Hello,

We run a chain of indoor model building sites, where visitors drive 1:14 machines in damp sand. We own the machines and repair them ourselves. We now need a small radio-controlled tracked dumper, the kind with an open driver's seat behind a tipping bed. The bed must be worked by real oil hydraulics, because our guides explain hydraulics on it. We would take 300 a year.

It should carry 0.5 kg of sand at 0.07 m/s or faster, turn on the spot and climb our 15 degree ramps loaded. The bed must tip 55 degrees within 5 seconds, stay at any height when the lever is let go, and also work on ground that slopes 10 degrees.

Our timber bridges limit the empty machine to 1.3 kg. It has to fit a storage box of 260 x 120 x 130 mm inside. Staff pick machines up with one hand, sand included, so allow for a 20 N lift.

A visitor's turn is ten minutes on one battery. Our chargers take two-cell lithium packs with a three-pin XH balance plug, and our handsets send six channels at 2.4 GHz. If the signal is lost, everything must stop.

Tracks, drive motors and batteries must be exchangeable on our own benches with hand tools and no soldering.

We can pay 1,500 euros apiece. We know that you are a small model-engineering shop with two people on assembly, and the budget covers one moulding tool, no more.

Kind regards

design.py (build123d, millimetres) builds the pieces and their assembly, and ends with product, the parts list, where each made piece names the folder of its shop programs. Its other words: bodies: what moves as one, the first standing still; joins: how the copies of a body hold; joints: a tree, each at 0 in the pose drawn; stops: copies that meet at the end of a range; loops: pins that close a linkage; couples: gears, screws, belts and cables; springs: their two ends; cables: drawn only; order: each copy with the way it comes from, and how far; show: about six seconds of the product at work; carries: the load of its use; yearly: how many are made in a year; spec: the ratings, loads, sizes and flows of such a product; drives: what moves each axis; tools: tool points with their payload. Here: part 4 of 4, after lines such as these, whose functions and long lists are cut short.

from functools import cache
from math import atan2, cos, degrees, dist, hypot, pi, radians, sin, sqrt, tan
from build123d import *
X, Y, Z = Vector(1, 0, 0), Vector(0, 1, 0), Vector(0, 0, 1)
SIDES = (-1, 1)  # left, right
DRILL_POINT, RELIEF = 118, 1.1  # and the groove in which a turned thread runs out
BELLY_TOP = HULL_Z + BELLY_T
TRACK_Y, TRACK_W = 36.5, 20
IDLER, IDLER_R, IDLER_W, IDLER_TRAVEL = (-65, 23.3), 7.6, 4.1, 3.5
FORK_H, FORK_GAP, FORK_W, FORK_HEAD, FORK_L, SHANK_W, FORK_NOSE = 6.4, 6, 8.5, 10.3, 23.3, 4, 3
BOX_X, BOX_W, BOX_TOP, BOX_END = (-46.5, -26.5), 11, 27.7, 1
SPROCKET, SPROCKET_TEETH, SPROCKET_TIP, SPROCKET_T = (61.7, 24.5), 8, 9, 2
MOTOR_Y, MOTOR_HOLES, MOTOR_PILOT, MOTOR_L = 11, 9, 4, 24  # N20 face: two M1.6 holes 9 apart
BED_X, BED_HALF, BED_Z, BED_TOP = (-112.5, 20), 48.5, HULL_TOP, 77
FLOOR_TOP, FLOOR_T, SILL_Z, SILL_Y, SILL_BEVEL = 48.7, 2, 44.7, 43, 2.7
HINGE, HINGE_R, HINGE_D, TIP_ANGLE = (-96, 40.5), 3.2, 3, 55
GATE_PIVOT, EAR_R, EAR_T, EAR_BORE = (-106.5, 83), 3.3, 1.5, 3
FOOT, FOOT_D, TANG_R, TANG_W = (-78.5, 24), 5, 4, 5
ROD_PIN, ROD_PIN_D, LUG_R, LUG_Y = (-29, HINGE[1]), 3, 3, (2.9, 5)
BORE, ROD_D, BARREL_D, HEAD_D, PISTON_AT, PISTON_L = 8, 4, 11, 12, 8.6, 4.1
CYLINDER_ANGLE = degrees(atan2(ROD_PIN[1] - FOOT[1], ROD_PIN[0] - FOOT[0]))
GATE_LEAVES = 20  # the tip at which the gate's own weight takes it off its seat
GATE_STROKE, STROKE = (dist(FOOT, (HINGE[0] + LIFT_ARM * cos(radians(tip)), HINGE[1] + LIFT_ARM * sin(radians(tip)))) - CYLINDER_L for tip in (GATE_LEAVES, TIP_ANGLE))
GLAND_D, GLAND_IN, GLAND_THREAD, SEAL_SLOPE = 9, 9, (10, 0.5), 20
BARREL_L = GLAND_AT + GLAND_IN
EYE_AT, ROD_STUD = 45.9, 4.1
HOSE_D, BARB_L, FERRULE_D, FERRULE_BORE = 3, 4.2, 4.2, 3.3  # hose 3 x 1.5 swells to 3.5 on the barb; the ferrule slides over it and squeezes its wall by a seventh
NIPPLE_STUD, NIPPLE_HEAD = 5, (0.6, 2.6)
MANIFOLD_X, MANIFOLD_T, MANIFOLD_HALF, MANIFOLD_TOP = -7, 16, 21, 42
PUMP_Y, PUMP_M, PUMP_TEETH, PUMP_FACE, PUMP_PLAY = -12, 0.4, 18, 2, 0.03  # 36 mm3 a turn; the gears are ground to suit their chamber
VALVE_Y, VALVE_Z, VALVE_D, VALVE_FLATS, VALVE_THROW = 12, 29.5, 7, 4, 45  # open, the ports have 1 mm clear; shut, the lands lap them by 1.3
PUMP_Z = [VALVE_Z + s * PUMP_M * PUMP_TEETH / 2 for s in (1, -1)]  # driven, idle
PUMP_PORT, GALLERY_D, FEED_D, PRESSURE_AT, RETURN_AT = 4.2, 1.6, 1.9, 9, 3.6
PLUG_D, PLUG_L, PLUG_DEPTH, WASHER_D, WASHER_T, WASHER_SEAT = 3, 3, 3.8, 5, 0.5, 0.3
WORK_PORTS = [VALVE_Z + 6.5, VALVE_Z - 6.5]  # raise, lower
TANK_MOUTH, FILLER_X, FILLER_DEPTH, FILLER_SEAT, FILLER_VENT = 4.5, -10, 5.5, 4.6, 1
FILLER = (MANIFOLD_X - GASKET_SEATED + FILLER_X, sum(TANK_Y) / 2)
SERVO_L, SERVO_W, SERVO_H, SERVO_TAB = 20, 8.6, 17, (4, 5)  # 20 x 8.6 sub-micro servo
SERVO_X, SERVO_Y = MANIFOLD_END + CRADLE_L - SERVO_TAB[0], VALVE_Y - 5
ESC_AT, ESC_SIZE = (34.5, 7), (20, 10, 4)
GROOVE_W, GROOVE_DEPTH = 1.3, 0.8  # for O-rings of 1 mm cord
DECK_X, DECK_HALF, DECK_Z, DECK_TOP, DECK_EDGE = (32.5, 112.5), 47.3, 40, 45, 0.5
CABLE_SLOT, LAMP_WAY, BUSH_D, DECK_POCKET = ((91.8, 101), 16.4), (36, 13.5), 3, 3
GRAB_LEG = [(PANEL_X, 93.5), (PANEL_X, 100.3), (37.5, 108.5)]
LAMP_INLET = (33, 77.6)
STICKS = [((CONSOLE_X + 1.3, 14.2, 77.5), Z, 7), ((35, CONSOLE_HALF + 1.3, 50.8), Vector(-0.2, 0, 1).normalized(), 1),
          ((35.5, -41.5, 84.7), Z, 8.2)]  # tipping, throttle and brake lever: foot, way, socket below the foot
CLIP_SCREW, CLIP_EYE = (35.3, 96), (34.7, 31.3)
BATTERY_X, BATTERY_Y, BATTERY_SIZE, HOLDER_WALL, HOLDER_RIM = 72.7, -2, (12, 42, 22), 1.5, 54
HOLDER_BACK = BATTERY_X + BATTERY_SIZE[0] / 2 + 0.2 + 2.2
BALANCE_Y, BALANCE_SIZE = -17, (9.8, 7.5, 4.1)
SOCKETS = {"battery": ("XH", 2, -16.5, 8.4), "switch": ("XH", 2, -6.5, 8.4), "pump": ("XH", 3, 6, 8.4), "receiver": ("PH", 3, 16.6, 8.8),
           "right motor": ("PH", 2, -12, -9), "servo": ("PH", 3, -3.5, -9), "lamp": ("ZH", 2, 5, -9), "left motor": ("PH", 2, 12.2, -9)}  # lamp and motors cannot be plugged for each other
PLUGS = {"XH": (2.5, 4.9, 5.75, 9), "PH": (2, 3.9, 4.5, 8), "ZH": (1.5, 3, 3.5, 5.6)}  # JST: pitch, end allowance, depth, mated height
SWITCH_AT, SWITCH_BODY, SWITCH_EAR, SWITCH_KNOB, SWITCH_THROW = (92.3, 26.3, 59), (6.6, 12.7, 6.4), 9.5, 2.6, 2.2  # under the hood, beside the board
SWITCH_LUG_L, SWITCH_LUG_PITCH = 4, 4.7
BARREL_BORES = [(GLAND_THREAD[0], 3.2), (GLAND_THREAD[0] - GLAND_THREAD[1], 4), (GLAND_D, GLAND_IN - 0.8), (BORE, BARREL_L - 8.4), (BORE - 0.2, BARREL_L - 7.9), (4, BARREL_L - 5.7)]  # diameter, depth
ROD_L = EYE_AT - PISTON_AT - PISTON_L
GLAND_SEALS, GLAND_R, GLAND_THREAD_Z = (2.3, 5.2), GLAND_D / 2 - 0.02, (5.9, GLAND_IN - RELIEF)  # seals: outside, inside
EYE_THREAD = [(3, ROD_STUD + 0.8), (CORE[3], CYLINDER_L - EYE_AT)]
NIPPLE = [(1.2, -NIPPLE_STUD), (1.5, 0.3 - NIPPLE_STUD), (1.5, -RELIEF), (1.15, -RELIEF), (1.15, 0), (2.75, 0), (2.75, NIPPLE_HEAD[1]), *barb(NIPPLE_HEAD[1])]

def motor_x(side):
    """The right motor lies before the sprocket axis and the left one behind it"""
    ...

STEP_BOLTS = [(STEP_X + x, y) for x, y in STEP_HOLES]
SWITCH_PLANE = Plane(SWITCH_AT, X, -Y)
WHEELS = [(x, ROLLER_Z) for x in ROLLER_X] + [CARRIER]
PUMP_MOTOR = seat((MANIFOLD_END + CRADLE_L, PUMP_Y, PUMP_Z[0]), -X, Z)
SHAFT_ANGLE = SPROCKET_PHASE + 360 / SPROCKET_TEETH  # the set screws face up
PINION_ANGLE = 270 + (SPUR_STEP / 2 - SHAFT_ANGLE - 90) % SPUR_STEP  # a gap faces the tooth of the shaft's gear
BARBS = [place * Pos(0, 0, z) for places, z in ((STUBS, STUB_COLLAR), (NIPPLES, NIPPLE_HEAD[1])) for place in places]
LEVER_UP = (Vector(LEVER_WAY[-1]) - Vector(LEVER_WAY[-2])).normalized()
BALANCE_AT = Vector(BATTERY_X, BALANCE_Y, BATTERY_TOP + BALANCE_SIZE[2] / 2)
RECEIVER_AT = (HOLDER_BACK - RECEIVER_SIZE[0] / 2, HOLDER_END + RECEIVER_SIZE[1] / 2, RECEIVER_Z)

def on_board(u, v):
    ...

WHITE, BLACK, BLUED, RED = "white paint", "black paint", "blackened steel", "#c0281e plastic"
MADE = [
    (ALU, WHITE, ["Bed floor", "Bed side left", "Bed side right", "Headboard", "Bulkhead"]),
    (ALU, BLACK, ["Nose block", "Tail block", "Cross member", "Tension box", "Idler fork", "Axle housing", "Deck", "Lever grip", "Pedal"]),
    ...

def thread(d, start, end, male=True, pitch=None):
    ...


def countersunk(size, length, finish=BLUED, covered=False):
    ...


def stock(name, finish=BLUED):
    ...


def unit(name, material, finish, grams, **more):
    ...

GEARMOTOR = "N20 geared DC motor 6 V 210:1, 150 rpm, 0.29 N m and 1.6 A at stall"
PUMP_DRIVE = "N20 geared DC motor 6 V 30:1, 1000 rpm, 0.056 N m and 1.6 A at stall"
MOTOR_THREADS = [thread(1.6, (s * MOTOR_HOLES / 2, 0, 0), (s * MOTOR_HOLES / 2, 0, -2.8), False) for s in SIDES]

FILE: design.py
SERVO = "sub-micro servo 5 V, 0.08 N m, 20 x 8.6"
SWITCH = "slide switch 6 A 28 V, panel mount"
FIGURE = "toy driver figure 1:16"
SELF_TAPPER = {"bought": "countersunk self-tapping screw ST1.7x6", "material": "steel", "finish": BLUED, "threads": [thread(1.7, (0, 0, -0.65), (0, 0, -6), pitch=-0.64)]}
BOUGHT = {
    **dict.fromkeys(["Hull screw", "Cylinder screw"], countersunk(2, 6)), "Deck screw": countersunk(2, 8), "Bulkhead screw": countersunk(2, 10),
    "Belly screw": countersunk(2, 5, covered=True), **dict.fromkeys(["Foot screw", "Deck side screw"], countersunk(2, 5)),
    **dict.fromkeys(["Holder screw", "Switch screw"], countersunk(2, 4)),
    **dict.fromkeys(["Housing screw", "Gearmotor screw", "Hull cover screw"], countersunk(1.6, 4)), "Pump motor screw": countersunk(1.6, 14, covered=True),
    **dict.fromkeys(["Headboard screw", "Post screw"], countersunk(1.6, 10)),
    "Motor bracket screw": countersunk(1.6, 5), "Hanger screw": countersunk(1.6, 5, "stainless steel"),
    **dict.fromkeys(["Axle screw", "Box screw", "Bracket screw", "Servo screw", "Lamp foot screw"], stock("ISO4762 M1.6x4")),
    **dict.fromkeys(["Cover screw", "Cross member screw"], stock("ISO4762 M1.6x5")), "Stop screw": stock("ISO4762 M1.6x2.5"),
    "Gate pivot screw": stock("ISO4762 M1.6x6"), "Lamp pivot screw": stock("ISO4762 M1.6x8"), "Idler screw": stock("ISO4762 M1.6x10"),
    "Frame screw": stock("ISO4762 M2x4"), "Mount screw": stock("ISO4762 M2x16"), "Tank screw": stock("ISO4762 M2x20"),
    **dict.fromkeys(["Set screw", "Rotor screw"], stock("ISO4026 M2x3")),
    "Gallery plug": stock("ISO4026 M3x3"), "Nipple washer": unit("polyamide sealing washer 3x5x0.5", "PA6", "white plastic", 0.01),
    "Idler shim": unit("shim washer 3x4x0.3", "stainless steel", "stainless steel", 0.01),
    "Track cord": unit("dipped aramid cord 0.2 mm, 10 turns", "aramid", "#d8c060 plastic", 0.15),
    "Relief screw": stock("ISO4026 M4x4"), "Clip screw": stock("ISO7045 M1.6x5", "zinc steel"),
    "Board screw": stock("TAPPING 1.7x5", "zinc steel"), "Trim screw": SELF_TAPPER, "Seat screw": SELF_TAPPER,
    "Model bolt": {"bought": "model-maker's hexagon bolt M1.6x4, 2.5 across flats", "material": "stainless steel", "finish": "stainless steel", "threads": [thread(1.6, (0, 0, 0), (0, 0, -4))]},
    **dict.fromkeys(["Gate nut", "Lamp nut", "Idler nut", "Bracket nut"], stock("ISO4032 M1.6")),
    **dict.fromkeys(["Hinge clip", "Rod clip"], stock("DIN6799 2.3")), "Pump pin": stock("ISO2338 3x8", "steel"), "Mount dowel": stock("ISO2338 2.5x6", "steel"),
    "Relief ball": stock("BALL 3", "steel"), "Magnet": stock("MAGNET 4x1.5", "nickel"),
    **{f"{name} bearing {ring}": unit(f"flanged ball bearing {kind}", "steel", "steel", grams) for name, kind in (("Shaft", "F683ZZ 3x7x3"), ("Idler", "MF63ZZ 3x6x2.5")) for ring, grams in (("inner", 0.1), ("outer", 0.3))},
    **{name: {"bought": f"ORING {d}x1", "material": "rubber NBR", "finish": "black rubber"} for name, d in (("Piston seal", 6), ("Gland seal", 7), ("Rod seal", 4), ("Valve seal", 5), ("Filler seal", 3))},
    "Shaft seal": unit("rotary lip seal 3x7x2 NBR", "rubber NBR", "black rubber", 0.2),
    "Gearmotor": unit(GEARMOTOR, "steel", "zinc steel", 9, threads=MOTOR_THREADS),
    "Gearmotor shaft": unit(GEARMOTOR, "steel", "steel", 1),
    "Pump stator": unit(PUMP_DRIVE, "steel", "zinc steel", 9, threads=MOTOR_THREADS),
    "Pump rotor": unit(PUMP_DRIVE, "steel", "steel", 1),
    "Servo": unit(SERVO, "ABS", "#22409a plastic", 4.5), "Servo spline": unit(SERVO, "brass", "brass", 0.5),
    "Pump controller": unit("speed controller for a brushed motor, 7.4 V 5 A", "FR4", "#c0281e plastic", 3),
    "Battery": unit("lithium polymer battery 2S 7.4 V 350 mAh with balance lead and protection board", "PVC", "#1f4fd0 plastic", 21),
    "Balance plug": unit("JST XH plug, 3 pins, for the charger", "PA6", "white plastic", 0.2), "Battery strap": unit("hook-and-loop strap 10 x 90", "fabric", "black fabric", 0.3),
    "Receiver": unit("2.4 GHz radio receiver, 6 channels on a serial line, 5 V 30 mA", "ABS", "black plastic", 2),
    "Work light": unit("white LED module with resistor, 5 V 20 mA", "FR4", "#f4f0d0 plastic", 0.2),
    "Main switch": unit(SWITCH, "PA6", "#c0281e plastic", 2, threads=[thread(2, (0, s * SWITCH_EAR, 0), (0, s * SWITCH_EAR, 2), False) for s in SIDES]),
    "Switch knob": unit(SWITCH, "PA6", "black plastic", 0.1), "Cable bush": unit("barbed rubber grommet, bore 2, for a 3 mm hole", "rubber EPDM", "black rubber", 0.1),
    "Power plug": unit("JST XH header and plug, 2 pins, 3 A", "PA6", "white plastic", 0.3), "Pump plug": unit("JST XH header and plug, 3 pins, 3 A", "PA6", "white plastic", 0.4),
    "Two-pin plug": unit("JST PH header and plug, 2 pins, 2 A", "PA6", "white plastic", 0.2), "Three-pin plug": unit("JST PH header and plug, 3 pins, 2 A", "PA6", "white plastic", 0.3),
    "Lamp plug": unit("JST ZH header and plug, 2 pins, 1 A", "PA6", "white plastic", 0.1),
    **{f"Driver {part}": unit(FIGURE, "ABS", f"{colour} plastic", grams, prop=True) for part, colour, grams in
       (("legs", "#4a382c", 9), ("body", "#d8692a", 7), ("arm", "#c48a62", 0.5), ("head", "#c48a62", 1), ("hair", "#202326", 0.4))},
}
PIECES = {name: {"folder": name.lower().replace(" ", "_"), "material": material, "finish": finish} for material, finish, names in MADE for name in names} | BOUGHT
for name, threads in {
    "Tension rod": [thread(2, (0, 0, 0), (0, 0, -3))], "Idler fork": [thread(2, (FORK_L, 0, 0), (FORK_L - 3.6, 0, 0), False)],
    "Piston rod": [thread(3, (0, 0, s * (ROD_L / 2 + RELIEF)), (0, 0, s * (ROD_L / 2 + ROD_STUD))) for s in SIDES],
    "Piston": [thread(3, (0, 0, 0), (0, 0, PISTON_L), False)], "Rod eye": [thread(3, (0, 0, 0), (0, 0, EYE_THREAD[0][1]), False)],
    "Gland": [thread(GLAND_THREAD[0], *[(0, 0, z) for z in GLAND_THREAD_Z], True, GLAND_THREAD[1])],
    "Cylinder barrel": [thread(GLAND_THREAD[0], (0, 0, BARREL_L), (0, 0, BARREL_L - BARREL_BORES[0][1]), False, GLAND_THREAD[1])],
    "Nipple": [thread(3, (0, 0, -RELIEF), (0, 0, -NIPPLE_STUD))], "Manifold": [thread(3, (WASHER_SEAT, VALVE_Y, z), (NIPPLE_STUD + 0.6, VALVE_Y, z), False) for z in WORK_PORTS],
    "Filler plug": [thread(4, (0, 0, -GROOVE_W), (0, 0, -FILLER_DEPTH))], "Tank": [thread(4, (FILLER_X, FILLER[1], MANIFOLD_TOP - GROOVE_W), (FILLER_X, FILLER[1], MANIFOLD_TOP - FILLER_DEPTH), False)],
    "Step post": [thread(2, (0, 0, -RELIEF), (0, 0, -4))], "Deck": [thread(2, (x, y, DECK_TOP), (x, y, DECK_Z), False) for x, y in STEP_BOLTS],
}.items():
    PIECES[name]["threads"] = threads

NAMED = list(zip(SIDES, (1, 2), ("left", "right")))
BEDS = ["Bed floor-1", "Bed side left-1", "Bed side right-1", "Headboard-1"]
DRIVER = ["Driver legs-1", "Driver body-1", "Driver arm-1", "Driver arm-2", "Driver head-1", "Driver hair-1"]


def each(name, first, last=None):
    """The names of copies 1 to first, or first to last."""
    return [f"{name}-{k}" for k in (range(first, last + 1) if last else range(1, first + 1))]


def share(name, count, k):
    """The k-th lot of count copies."""
    return each(name, (k - 1) * count + 1, k * count)


def hinge(name, at, axis=Y, on="frame", **more):
    return {"name": name, "type": "hinge", "on": on, "moves": name, "at": list(at), "axis": list(axis), **more}


def put(names, way=None, **more):
    names = [names] if isinstance(names, str) else names
    return {"put": names, **({"from": [round(v, 4) for v in Vector(way).normalized()], "travel": 60} if way is not None else {}), **more}


def built(name, way, *steps, **more):
    """A group that is built aside and then put in."""
    return [{"group": name, "steps": list(steps)}, put(f"@{name}", way, **more)]


def slant(angle):
    return Vector(cos(radians(angle)), 0, sin(radians(angle)))

def drive_steps(s, k, name):
    out = s * Y
    bearings = [[f"Shaft bearing inner-{n}", f"Shaft bearing outer-{n}"] for n in (2 * k - 1, 2 * k)]
    shaft = built(f"{name} shaft", -out, put(f"Drive shaft-{k}"), put(bearings[0], out))  # pressed to the collar by its inner ring, then into the housing by its flange
    return [put(f"Hull side {name}-1"),
            *built(f"{name} housing", out, put(f"Axle housing-{k}"), *shaft, put(bearings[1], out)),  # a flat sleeve presses both rings at once; the anvil backs collar and inboard flange
            put(share("Housing screw", 2, k), -out), put(f"Spur gear-{k}", -out), put(f"Sprocket-{k}", out), put([f"Set screw-{k}", f"Set screw-{k + 4}"], slant(SHAFT_ANGLE)),
            *built(f"{name} motor", -out, put(f"Motor bracket-{k}"), put([f"Gearmotor-{k}", f"Gearmotor shaft-{k}"], -out), put(share("Gearmotor screw", 2, k), out),
                   put(f"Spur gear-{k + 2}", out), put(f"Set screw-{k + 2}", slant(PINION_ANGLE))),
            put(share("Motor bracket screw", 2, k), out)]


def frame_steps(s, k, name):
    wheels = range(6 * k - 5, 6 * k + 1)
    bearings = [[f"Idler bearing inner-{n}", f"Idler bearing outer-{n}"] for n in (2 * k - 1, 2 * k)]
    axle = built(f"{name} idler axle", s * Y, put(f"Idler axle-{k}"), put(bearings[1], -s * Y))  # pressed like the drive shaft's bearings, the one at the shoulder first
    return [put(f"Track frame {name}-1"), put(f"Tension box-{k}", Z), put(share("Box screw", 2, k), -Z), put(f"Carrier bracket-{k}", Z), put(share("Bracket screw", 2, k), Z), put(share("Bracket nut", 2, k), -Z),
            put(f"Track spring-{k}", -X),
            *built(f"{name} fork", -X, put(f"Idler fork-{k}"),
                   *built(f"{name} idler", -X, put(f"Idler-{k}"), *axle, put(bearings[0], -s * Y), put(f"Idler shim-{k}", -s * Y)), put(f"Idler screw-{k}", s * Y), put(f"Idler nut-{k}", -s * Y)),
            put(f"Tension rod-{k}", X), put(f"Stop screw-{k}", -Z),
            *[step for n in wheels for step in built(f"roller {n}", Z if n == wheels[-1] else -Z, put(f"Roller-{n}"), put(f"Roller axle-{n}", Y))],
            put(share("Axle screw", 6, 2 * k - 1), -Y), put(share("Axle screw", 6, 2 * k), Y)]


ALONG, BELOW = slant(CYLINDER_ANGLE), slant(CYLINDER_ANGLE - 90)
CYLINDER_STEPS = [
    put("Cylinder barrel-1"), put("Foot spacer-1", -Y), *built("pipe", BELOW, put("Pipe block-1"), put("Cylinder pipe-1", ALONG)), put(each("Port stub", 2), Y), put(each("Ferrule", 2), Y),
    *built("piston", ALONG, put("Piston rod-1"), put("Piston-1", -ALONG), put("Piston seal-1", -ALONG)),
    *built("gland", ALONG, put("Gland-1"), put("Gland seal-1", -ALONG), put("Rod seal-1", ALONG)),
    put("Rod eye-1", ALONG)]
POWER_STEPS = [
    put("Manifold-1"), put(each("Gallery plug", 2), Y), put("Gallery plug-3", Z), put("Relief ball-1", Z), put("Relief spring-1", Z), put("Relief screw-1", Z),
    put("Pump pin-1", -X), put("Shaft seal-1", X), put(each("Mount dowel", 2), X), put("Pump shaft-1", X), *built("valve", X, put("Valve rotor-1"), put("Valve seal-1", -X)),
    *built("pump motor", X, put("Servo mount-1"), put(["Pump stator-1", "Pump rotor-1"], X), put(each("Pump motor screw", 2), -X)), put(each("Mount screw", 2), X),
    put(["Servo-1", "Servo spline-1"], X), put("Rotor screw-1", Z), put(each("Servo screw", 2), X),
    put("Pump drive gear-1", -X), put("Pump idle gear-1", -X), put("Pump cover-1", -X), put(each("Cover screw", 4), -X),
    put("Tank gasket-1", -X), put("Tank-1", -X), put(each("Tank screw", 4), -X), *built("filler", Z, put("Filler plug-1"), put("Filler seal-1", -Z)),
    put(each("Nipple washer", 2), -X), put(each("Nipple", 2), -X), put(each("Ferrule", 3, 4), -X)]  # these two are slid home last, over the hoses, with the bed raised
PLUG_COPIES = [*each("Power plug", 2), "Pump plug-1", *each("Two-pin plug", 2), *each("Three-pin plug", 2), "Lamp plug-1"]
DECK_STEPS = [
    put("Deck-1"), put("Cable bush-1", Z), put(each("Magnet", 2), Z), put(each("Tread plate", 2), Z), put(each("Step post", 4), Z), put("Step-1", Z), put(each("Model bolt", 16), Z),
    *built("bulkhead", Z, put("Bulkhead-1"),
           *built("console", X, put("Console-1"), put(each("Lever", 2), X), put(each("Lever grip", 2), LEVER_UP), put("Pedal-1", Y),
                  *[put(f"Hand lever-{k}", way) for k, (_, way, _) in enumerate(STICKS[:2], 1)]),
           put(["Lever box-1", "Mirror-1"], X), put(each("Trim screw", 9), -X), put("Hand lever-3", Z), put("Cable clip-1", X), put("Clip screw-1", X), put("Grab rail-1", Z),
           put("Lamp bracket-1", Z), put("Lamp foot screw-1", Z),
           *built("lamp", Z, put("Lamp housing-1"), put("Work light-1", -X), put("Lens-1", -X)), put("Lamp pivot screw-1", Y), put("Lamp nut-1", -Y)),
    put(each("Bulkhead screw", 3), -X),
    *built("electrics", Z, put("Battery holder-1"), *built("board", X, put("Control board-1"), put(PLUG_COPIES, X)), put(each("Board screw", 2), X)),
    put(each("Holder screw", 3), Z), put(["Main switch-1", "Switch knob-1"], path=[[0, -3.5, 0], [40, 0, 0]]), put(each("Switch screw", 2), Y), put("Receiver-1", Y), put(each("Hoop rail", 2), Z)]
BED_STEPS = [
    put("Bed floor-1"), put(BEDS[1:3], Z), put(each("Post screw", 2), -Z), put("Headboard-1", X), put(each("Headboard screw", 7), X),
    *built("gate", -X, put("Gate-1"), *[step for s, k, name in NAMED for step in (put(f"Gate hanger {name}-1", s * Y), put(share("Hanger screw", 2, k), s * Y))]),
    *[step for s, k, _ in NAMED for step in (put(f"Gate bush-{k}", s * Y), put(f"Gate pivot screw-{k}", s * Y), put(f"Gate nut-{k}", -s * Y))],
    *built("cylinder", -Z, *CYLINDER_STEPS), put("Rod pin-1", -Y), put(each("Rod clip", 2), -Z)]
ORDER = [
    put("Belly plate-1"), put(each("Cross member", 2), -Z), put(each("Belly screw", 4), Z),
    *built("hull", Z, *drive_steps(*NAMED[1]), put(["Nose block-1", "Tail block-1"], -Y), put(share("Hull screw", 4, 2), Y),
           *built("left side", -Y, *drive_steps(*NAMED[0]), travel=90), put(share("Hull screw", 4, 1), -Y)),
    *[put(share("Cross member screw", 2, k), s * Y) for s, k, _ in NAMED],
    put("Pump controller-1", Z), *built("power unit", Z, *POWER_STEPS), put(each("Foot screw", 3), -Z), put("Hull cover-1", Z), put(each("Hull cover screw", 2), Z),
    *[step for s, k, name in NAMED for step in built(f"{name} track frame", -Z, *frame_steps(s, k, name))], put(each("Frame screw", 4), -Z),
    *built("deck", Z, *DECK_STEPS), put(each("Deck screw", 2), Z), *[put(f"Deck side screw-{k}", s * Y) for s, k, _ in NAMED],
    *built("bed", Z, *BED_STEPS, travel=90), put("Hinge pin-1", -Y, travel=80), put(each("Hinge clip", 2), -Z), put("Foot shaft-1", -Y), put("Cylinder screw-1", Y),
    *[step for s, k, _ in NAMED for step in (put(f"Track-{k}", s * Y), put(share("Track cord", 2, k), in_place="wound"))],  # the cords come inside their track
    put("Battery-1", Z), put("Battery strap-1", in_place="tied"), put("Balance plug-1", Z),
    *built("hood", Z, put("Hood-1"), put(each("Magnet", 3, 4), -Z), put(each("Lifting eye", 2), Z), put("Seat-1", Z), put(each("Seat screw", 2), -Z)),
    put(DRIVER, Z, travel=90)]


def lead(d, finish, *corners):
    """A cable on the frame, along straights with bends of three diameters."""
    points, through = [Vector(c) for c in corners], []
    ways = [(b - a).normalized() for a, b in zip(points, points[1:])]
    for corner, a, b in zip(points[1:], ways, ways[1:]):
        back = 3 * d * tan(radians(a.get_angle(b)) / 2)
        through += [(corner - a * back, a), (corner + b * back, b)]
    through = [(points[0], ways[0]), *through, (points[-1], ways[-1])]
    kept = [p for p, q in zip(through, through[1:]) if (p[0] - q[0]).length > 0.8] + through[-1:]
    return {"d": d, "finish": finish, "through": [["frame", list(p), list(way)] for p, way in [through[0], *kept[1:]]]}


def plug_top(name):
    kind, _, u, v = SOCKETS[name]
    return (on_board(u, v) * Pos(0, 0, PLUGS[kind][3])).position


def dropped(name, d, z, *corners):
    """From a plug down through the deck's slot, clear of the lower row of plugs, and on at height z."""
    top = plug_top(name)
    knee = Vector(max(top.X, plug_top("servo").X) + 3 * d + 0.1, top.Y, top.Z)
    return top, knee, (knee.X, knee.Y, z), *corners


def twin(d, apart, *corners, finishes=(RED, "black rubber")):
    """Both leads of a pair, side by side along one way."""
    return [lead(d, finish, *[Vector(c) + s * (d / 2 + 0.02) * Vector(apart).normalized() for c in corners]) for s, finish in zip(SIDES, finishes)]


def hose(k, *way):
    """From a barb of the cylinder to one of the manifold, through both ferrules."""
    start, end = ([list((barb * Pos(0, 0, z)).position) for z in (0, BARB_L)] for barb in BARBS[k::2])
    return {"d": HOSE_D, "finish": "#b9bcc0 plastic", "through": [*[["cylinder", p, list(Y)] for p in start], *[["frame", list(p), list(X)] for p in (*way, *end[::-1])]]}


def switch_lead(s):
    top, lug = plug_top("switch") - s * 0.7 * Y, SWITCH_PLANE.from_local_coords((0, -s * SWITCH_LUG_PITCH / 2, SWITCH_BODY[2] + SWITCH_LUG_L))
    return lead(1.3, RED, top, top + 4 * X, (top.X + 4, top.Y + 6, lug.Z), (lug.X, top.Y + 13, lug.Z), lug)


CABLE_Z, TERMINAL_Y = 38.6, MOTOR_L + 1 - MOTOR_Y
BATTERY_END, ESC_TOP, PUMP_TERMINAL = BATTERY_Y - BATTERY_SIZE[1] / 2, BELLY_TOP + ESC_SIZE[2], (PUMP_MOTOR * Pos(0, 0, -MOTOR_L - 1)).position
# Rails: 7.4 V from the battery, through the main switch and a 3 A fuse, 2.5 A at most; 5 V from the board's regulator, 0.4 A.
# The switch cuts every drive. The controller is to be programmed never to drive and tip at once, and on loss of signal to stop all motors and centre the valve.
# Track motors: DRV8847 bridges, held to 1 A and 80% duty each, a twin lead each. Pump motor, 0.5 A at work and 1.6 A stalled: 5 A controller held to 80% duty, three-core lead in, twin lead out.
# Valve servo and receiver: 5 V and signal, three-core leads. Work light: 5 V through a transistor, twin lead; its resistor is on the module.
# The battery is charged outside the model, through its three-core balance lead.
CABLES = [
    *twin(1.3, Z, (BATTERY_X, BATTERY_END, 64), (BATTERY_X, -27.5, 64), (99, -27.5, plug_top("battery").Z), plug_top("battery") + 4.2 * X, plug_top("battery")),
    lead(1.1, "white plastic", (69.5, BATTERY_END, 61), (69.5, -27, 61), (BALANCE_AT.X, -27, BALANCE_AT.Z), BALANCE_AT - BALANCE_SIZE[1] / 2 * Y),
    *map(switch_lead, SIDES),
    lead(1.3, "white plastic", (HOLDER_BACK, RECEIVER_AT[1], 66.3), (plug_top("receiver").X + 4, RECEIVER_AT[1], 66.3), plug_top("receiver") + 4 * X, plug_top("receiver")),
    *[wire for s, _, name in NAMED for wire in twin(0.9, X + Y, *dropped(f"{name} motor", 0.9, CABLE_Z, (motor_x(s), -s * 17.5, CABLE_Z), (motor_x(s), -s * 17.5, SPROCKET[1]), (motor_x(s), -s * TERMINAL_Y, SPROCKET[1])))],
    lead(1.4, "#d8892a plastic", *dropped("servo", 1.4, CABLE_Z, (39, -1, CABLE_Z), (39, -1, VALVE_Z), (SERVO_X + SERVO_H, -1, VALVE_Z))),
    lead(1.4, RED, *dropped("pump", 1.4, 35.5, (39, 8.5, 35.5), (39, 8.5, ESC_TOP))),
    *twin(0.9, X + Y + Z, (42.5, 4, ESC_TOP), (42.5, 4, PUMP_Z[0]), (49.5, -3, PUMP_Z[0]), PUMP_TERMINAL + 4 * X, PUMP_TERMINAL),
    *twin(0.7, X + Y, *dropped("lamp", 0.7, CABLE_Z, (*LAMP_WAY, CABLE_Z), (*LAMP_WAY, 52), (LAMP_INLET[0], LAMP_WAY[1], LAMP_INLET[1]), (LAMP_INLET[0], 28, LAMP_INLET[1]),
                              (*CLIP_EYE, 91), (*CLIP_EYE, 103), (32.3, 31.4, 109), (32.2, 31.4, 111)), finishes=["black rubber"] * 2),
    hose(0, (-60, 19.3, 30), (-44, 15.5, 42), (-30, 9, 36)), hose(1, (-48.5, 17.5, 21), (-32, 18, 33))]

product = {
    "name": "RC hydraulic tracked dumper 1/14",
    "yearly": 300,
    "pieces": PIECES,
    "bodies": {
        "frame": ["Belly plate-1"],
        "bed": BEDS + each("Headboard screw", 7) + each("Post screw", 2) + ["Rod pin-1", *each("Rod clip", 2)],
        "gate": ["Gate-1", "Gate hanger left-1", "Gate hanger right-1", *each("Hanger screw", 4), *each("Gate bush", 2), *each("Gate pivot screw", 2), *each("Gate nut", 2)],
        "cylinder": ["Cylinder barrel-1", "Cylinder pipe-1", "Pipe block-1", *each("Port stub", 2), "Foot spacer-1", "Gland-1", "Gland seal-1", "Rod seal-1", *each("Ferrule", 2)],
        "ram": ["Piston rod-1", "Piston-1", "Rod eye-1", "Piston seal-1"],
        "pump": ["Pump rotor-1", "Pump shaft-1", "Pump drive gear-1"],
        "pump idler": ["Pump idle gear-1"],
        "switch": ["Switch knob-1"],
        "valve": ["Valve rotor-1", "Servo spline-1", "Rotor screw-1", "Valve seal-1"],
        **{f"{name} sprocket": [f"Sprocket-{k}", f"Drive shaft-{k}", f"Spur gear-{k}", f"Set screw-{k}", f"Set screw-{k + 4}", *share("Shaft bearing inner", 2, k)] for _, k, name in NAMED},
        **{f"{name} pinion": [f"Gearmotor shaft-{k}", f"Spur gear-{k + 2}", f"Set screw-{k + 2}"] for _, k, name in NAMED},
        **{f"{name} tensioner": [f"Idler fork-{k}", f"Tension rod-{k}", f"Idler axle-{k}", f"Idler shim-{k}", f"Idler screw-{k}", f"Idler nut-{k}", *share("Idler bearing inner", 2, k)] for _, k, name in NAMED},
        **{f"{name} idler": [f"Idler-{k}", *share("Idler bearing outer", 2, k)] for _, k, name in NAMED},
        **{f"roller {n}": [f"Roller-{n}"] for n in range(1, 13)},
    },
    "joins": [
        *[[f"{ring}-{n}", f"{seat_name}-{(n + 1) // 2}", "press"] for n in range(1, 5) for ring, seat_name in
          (("Shaft bearing outer", "Axle housing"), ("Shaft bearing inner", "Drive shaft"), ("Idler bearing outer", "Idler"), ("Idler bearing inner", "Idler axle"))],  # the inner rings are a light push fit on ground seats
        ["Cable bush-1", "Deck-1", "press"], ["Pump pin-1", "Manifold-1", "press"], ["Shaft seal-1", "Manifold-1", "press"], *[[name, "Manifold-1", "press"] for name in each("Mount dowel", 2)],
        *[[name, "Cylinder barrel-1", "solder"] for name in ("Cylinder pipe-1", "Pipe block-1", "Port stub-1", "Foot spacer-1")],  # soft solder, before the seals go in
        *[[name, "Pipe block-1", "solder"] for name in ("Cylinder pipe-1", "Port stub-2")],
        *[[f"Track-{k}", cord, "overmould"] for k in (1, 2) for cord in share("Track cord", 2, k)],
        *[[f"{a}-{k}", b, "glue"] for k in (1, 2) for a, b in (("Hoop rail", "Deck-1"), ("Lever", "Console-1"), ("Hand lever", "Console-1"), ("Lever grip", f"Lever-{k}"), ("Lifting eye", "Hood-1"), ("Magnet", "Deck-1"))],
        *[[f"Magnet-{k + 2}", other, kind] for k in (1, 2) for other, kind in (("Hood-1", "glue"), (f"Magnet-{k}", "magnet"))],
        ["Grab rail-1", "Bulkhead-1", "glue"], ["Pedal-1", "Console-1", "glue"], ["Hand lever-3", "Lever box-1", "glue"], ["Lens-1", "Lamp housing-1", "glue"], ["Work light-1", "Lamp housing-1", "glue"],
        ["Receiver-1", "Battery holder-1", "glue"], ["Pump controller-1", "Belly plate-1", "glue"],  # double-sided foam tape
        *[[name, "Manifold-1", "glue"] for name in ("Relief screw-1", *each("Gallery plug", 3))], ["Piston-1", "Piston rod-1", "glue"], ["Rod eye-1", "Piston rod-1", "glue"],  # anaerobic sealant locks and seals these threads
        *[[f"{a}-{k}", f"{b}-{k}", "glue"] for k in (1, 2) for a, b in (("Tension rod", "Idler fork"), ("Gate nut", "Gate pivot screw"), ("Idler nut", "Idler screw"))],
        # Threadlocker that a hand tool undoes; set screws and all other screws in metal get it too, but aren't listed
        *[[name, "Control board-1", "solder"] for name in PLUG_COPIES],  # only the header is soldered; its plug is drawn with it and pulls off
        *[["Battery strap-1", name, "tie"] for name in ("Battery-1", "Battery holder-1")],
        ["Battery-1", "Battery holder-1", "rests"], ["Balance plug-1", "Battery-1", "rests"], ["Driver legs-1", "Seat-1", "rests"],
    ],
    "joints": [
        hinge("cylinder", (FOOT[0], 0, FOOT[1]), -Y),
        {"name": "ram", "type": "slide", "on": "cylinder", "moves": "ram", "at": [FOOT[0], 0, FOOT[1]], "axis": list(ALONG), "range": [0, round(STROKE, 1)]},
        hinge("bed", (HINGE[0], 0, HINGE[1]), -Y, range=[0, TIP_ANGLE]),
        hinge("gate", (GATE_PIVOT[0], 0, GATE_PIVOT[1]), Y, "bed", range=[0, 90], holds_by="load"),
        hinge("pump", (MANIFOLD_X, PUMP_Y, PUMP_Z[0]), -X), hinge("pump idler", (MANIFOLD_X, PUMP_Y, PUMP_Z[1]), -X),
        hinge("valve", (MANIFOLD_X, VALVE_Y, VALVE_Z), -X, range=[-VALVE_THROW, VALVE_THROW]),
        {"name": "switch", "type": "slide", "on": "frame", "moves": "switch", "at": list(SWITCH_AT), "axis": list(Z), "range": [0, SWITCH_THROW]},
        *[joint for s, k, name in NAMED for joint in (
            hinge(f"{name} sprocket", (SPROCKET[0], s * TRACK_Y, SPROCKET[1]), -Y), hinge(f"{name} pinion", (motor_x(s), s * MOTOR_Y, SPROCKET[1]), -Y),
            {"name": f"{name} tensioner", "type": "slide", "on": "frame", "moves": f"{name} tensioner", "at": [BOX_X[0], s * TRACK_Y, IDLER[1]], "axis": list(X), "range": [0, IDLER_TRAVEL]},
            hinge(f"{name} idler", (IDLER[0], s * TRACK_Y, IDLER[1]), -Y, f"{name} tensioner"),
            *[hinge(f"roller {n}", (x, s * TRACK_Y, z), -Y) for n, (x, z) in enumerate(WHEELS, 6 * k - 5)])],
    ],
    "loops": [{"between": ["ram", "bed"], "at": [ROD_PIN[0], 0, ROD_PIN[1]], "axis": list(Y)}],
    "couples": [
        {"follows": "pump idler", "drive": "pump", "ratio": -1, "between": ["Pump idle gear-1", "Pump drive gear-1"]},
        *[{"follows": f"{name} pinion", "drive": f"{name} sprocket", "ratio": -1, "between": [f"Spur gear-{k + 2}", f"Spur gear-{k}"]} for _, k, name in NAMED],
        *[{"follows": f"{name} idler", "drive": f"{name} sprocket", "between": [f"Idler-{k}", f"Sprocket-{k}"], "belt": f"Track-{k}"} for _, k, name in NAMED],
        *[{"follows": f"roller {n}", "drive": f"{name} sprocket", "between": [f"Roller-{n}", f"Sprocket-{k}"], "belt": f"Track-{k}"} for _, k, name in NAMED for n in range(6 * k - 5, 6 * k + 1)],
    ],
    "stops": [
        {"joint": "ram", "at": 0, "between": ["Bed floor-1", "Hull side left-1"]}, {"joint": "ram", "at": round(STROKE, 1), "between": ["Piston-1", "Gland-1"]},
        {"joint": "gate", "at": 0, "between": ["Gate-1", "Bed floor-1"]},
        *[stop for _, k, name in NAMED for stop in ({"joint": f"{name} tensioner", "at": 0, "between": [f"Idler-{k}", f"Track-{k}"]},
                                                     {"joint": f"{name} tensioner", "at": IDLER_TRAVEL, "between": [f"Idler fork-{k}", f"Tension box-{k}"]})],
    ],
    "springs": [{"copy": f"Track spring-{k}", "from": [f"{name} tensioner", [IDLER[0] + FORK_L, s * TRACK_Y, IDLER[1]]], "to": ["frame", [BOX_X[1] - BOX_END, s * TRACK_Y, IDLER[1]]]} for s, k, name in NAMED],
    "drives": [
        *[{"joint": f"{name} sprocket", "by": [f"Gearmotor-{k}", f"Gearmotor shaft-{k}"], "rated": 0.1, "peak": 0.16, "speed": 600} for _, k, name in NAMED],
        {"joint": "ram", "by": ["Cylinder barrel-1", "Piston-1"], "rated": 38, "peak": 43, "speed": 6},
        {"joint": "pump", "by": ["Pump stator-1", "Pump rotor-1"], "rated": 0.015, "peak": 0.03, "speed": 4500},
        {"joint": "valve", "by": ["Servo-1", "Servo spline-1"], "rated": 0.04, "peak": 0.08, "speed": 500},
    ],
    "tools": [{"on": "Bed floor-1", "at": [sum(BED_X) / 2, 0, (FLOOR_TOP + BED_TOP) / 2], "payload_kg": 0.5}],
    "carries": [{"on": ["Bed floor-1"], "newtons": 5}],
    "cables": CABLES,
    "order": ORDER,
    "show": [
        {"move": {"left sprocket": 540, "right sprocket": 540}, "seconds": 1.2},
        {"light": True, "move": {"valve": VALVE_THROW}, "seconds": 0.3},
        {"move": {"ram": round(GATE_STROKE, 1), "pump": 720}, "seconds": 0.7, "steady": True},
        {"move": {"ram": round(STROKE, 1), "gate": TIP_ANGLE - GATE_LEAVES, "pump": 1800}, "seconds": 1.1, "steady": True},
        {"move": {"valve": -VALVE_THROW}, "seconds": 0.5},
        {"move": {"ram": round(GATE_STROKE, 1), "gate": 0, "pump": 2520}, "seconds": 0.9, "steady": True},
        {"move": {"ram": 0, "pump": 2880}, "seconds": 0.5, "steady": True},
        {"move": {"valve": 0, "left sprocket": 0, "right sprocket": 0}, "seconds": 1.2},
    ],
    "spec": {"size": [229, 104, None], "grams": 1000, "volts": 7.4, "watts": 14,
             "work": [{"drive": "ram", "by": "fluid", "out": "bed", "travel": TIP_ANGLE, "newtons": 400, "rated": 38}],
             "loads": [{"in": "Cylinder barrel-1", "bar": 10}, {"in": "Manifold-1", "bar": 10},
                       {"on": "Grab rail-1", "newtons": 20, "way": [0, 0, 1], "at": [GRAB_LEG[-1][0], 0, GRAB_LEG[-1][1]]}],  # lifted by the rail with its load
             "flows": [{"of": "oil", "bar": 10, "in": [MANIFOLD_X + 5, PUMP_Y + PUMP_PORT, VALVE_Z], "out": [MANIFOLD_X - NIPPLE[-1][1] + 1, VALVE_Y, z],
                        "open": {"valve": throw}, "shut": {"valve": 0}, "bore": 1} for z, throw in zip(WORK_PORTS, (VALVE_THROW, -VALVE_THROW))]},
}
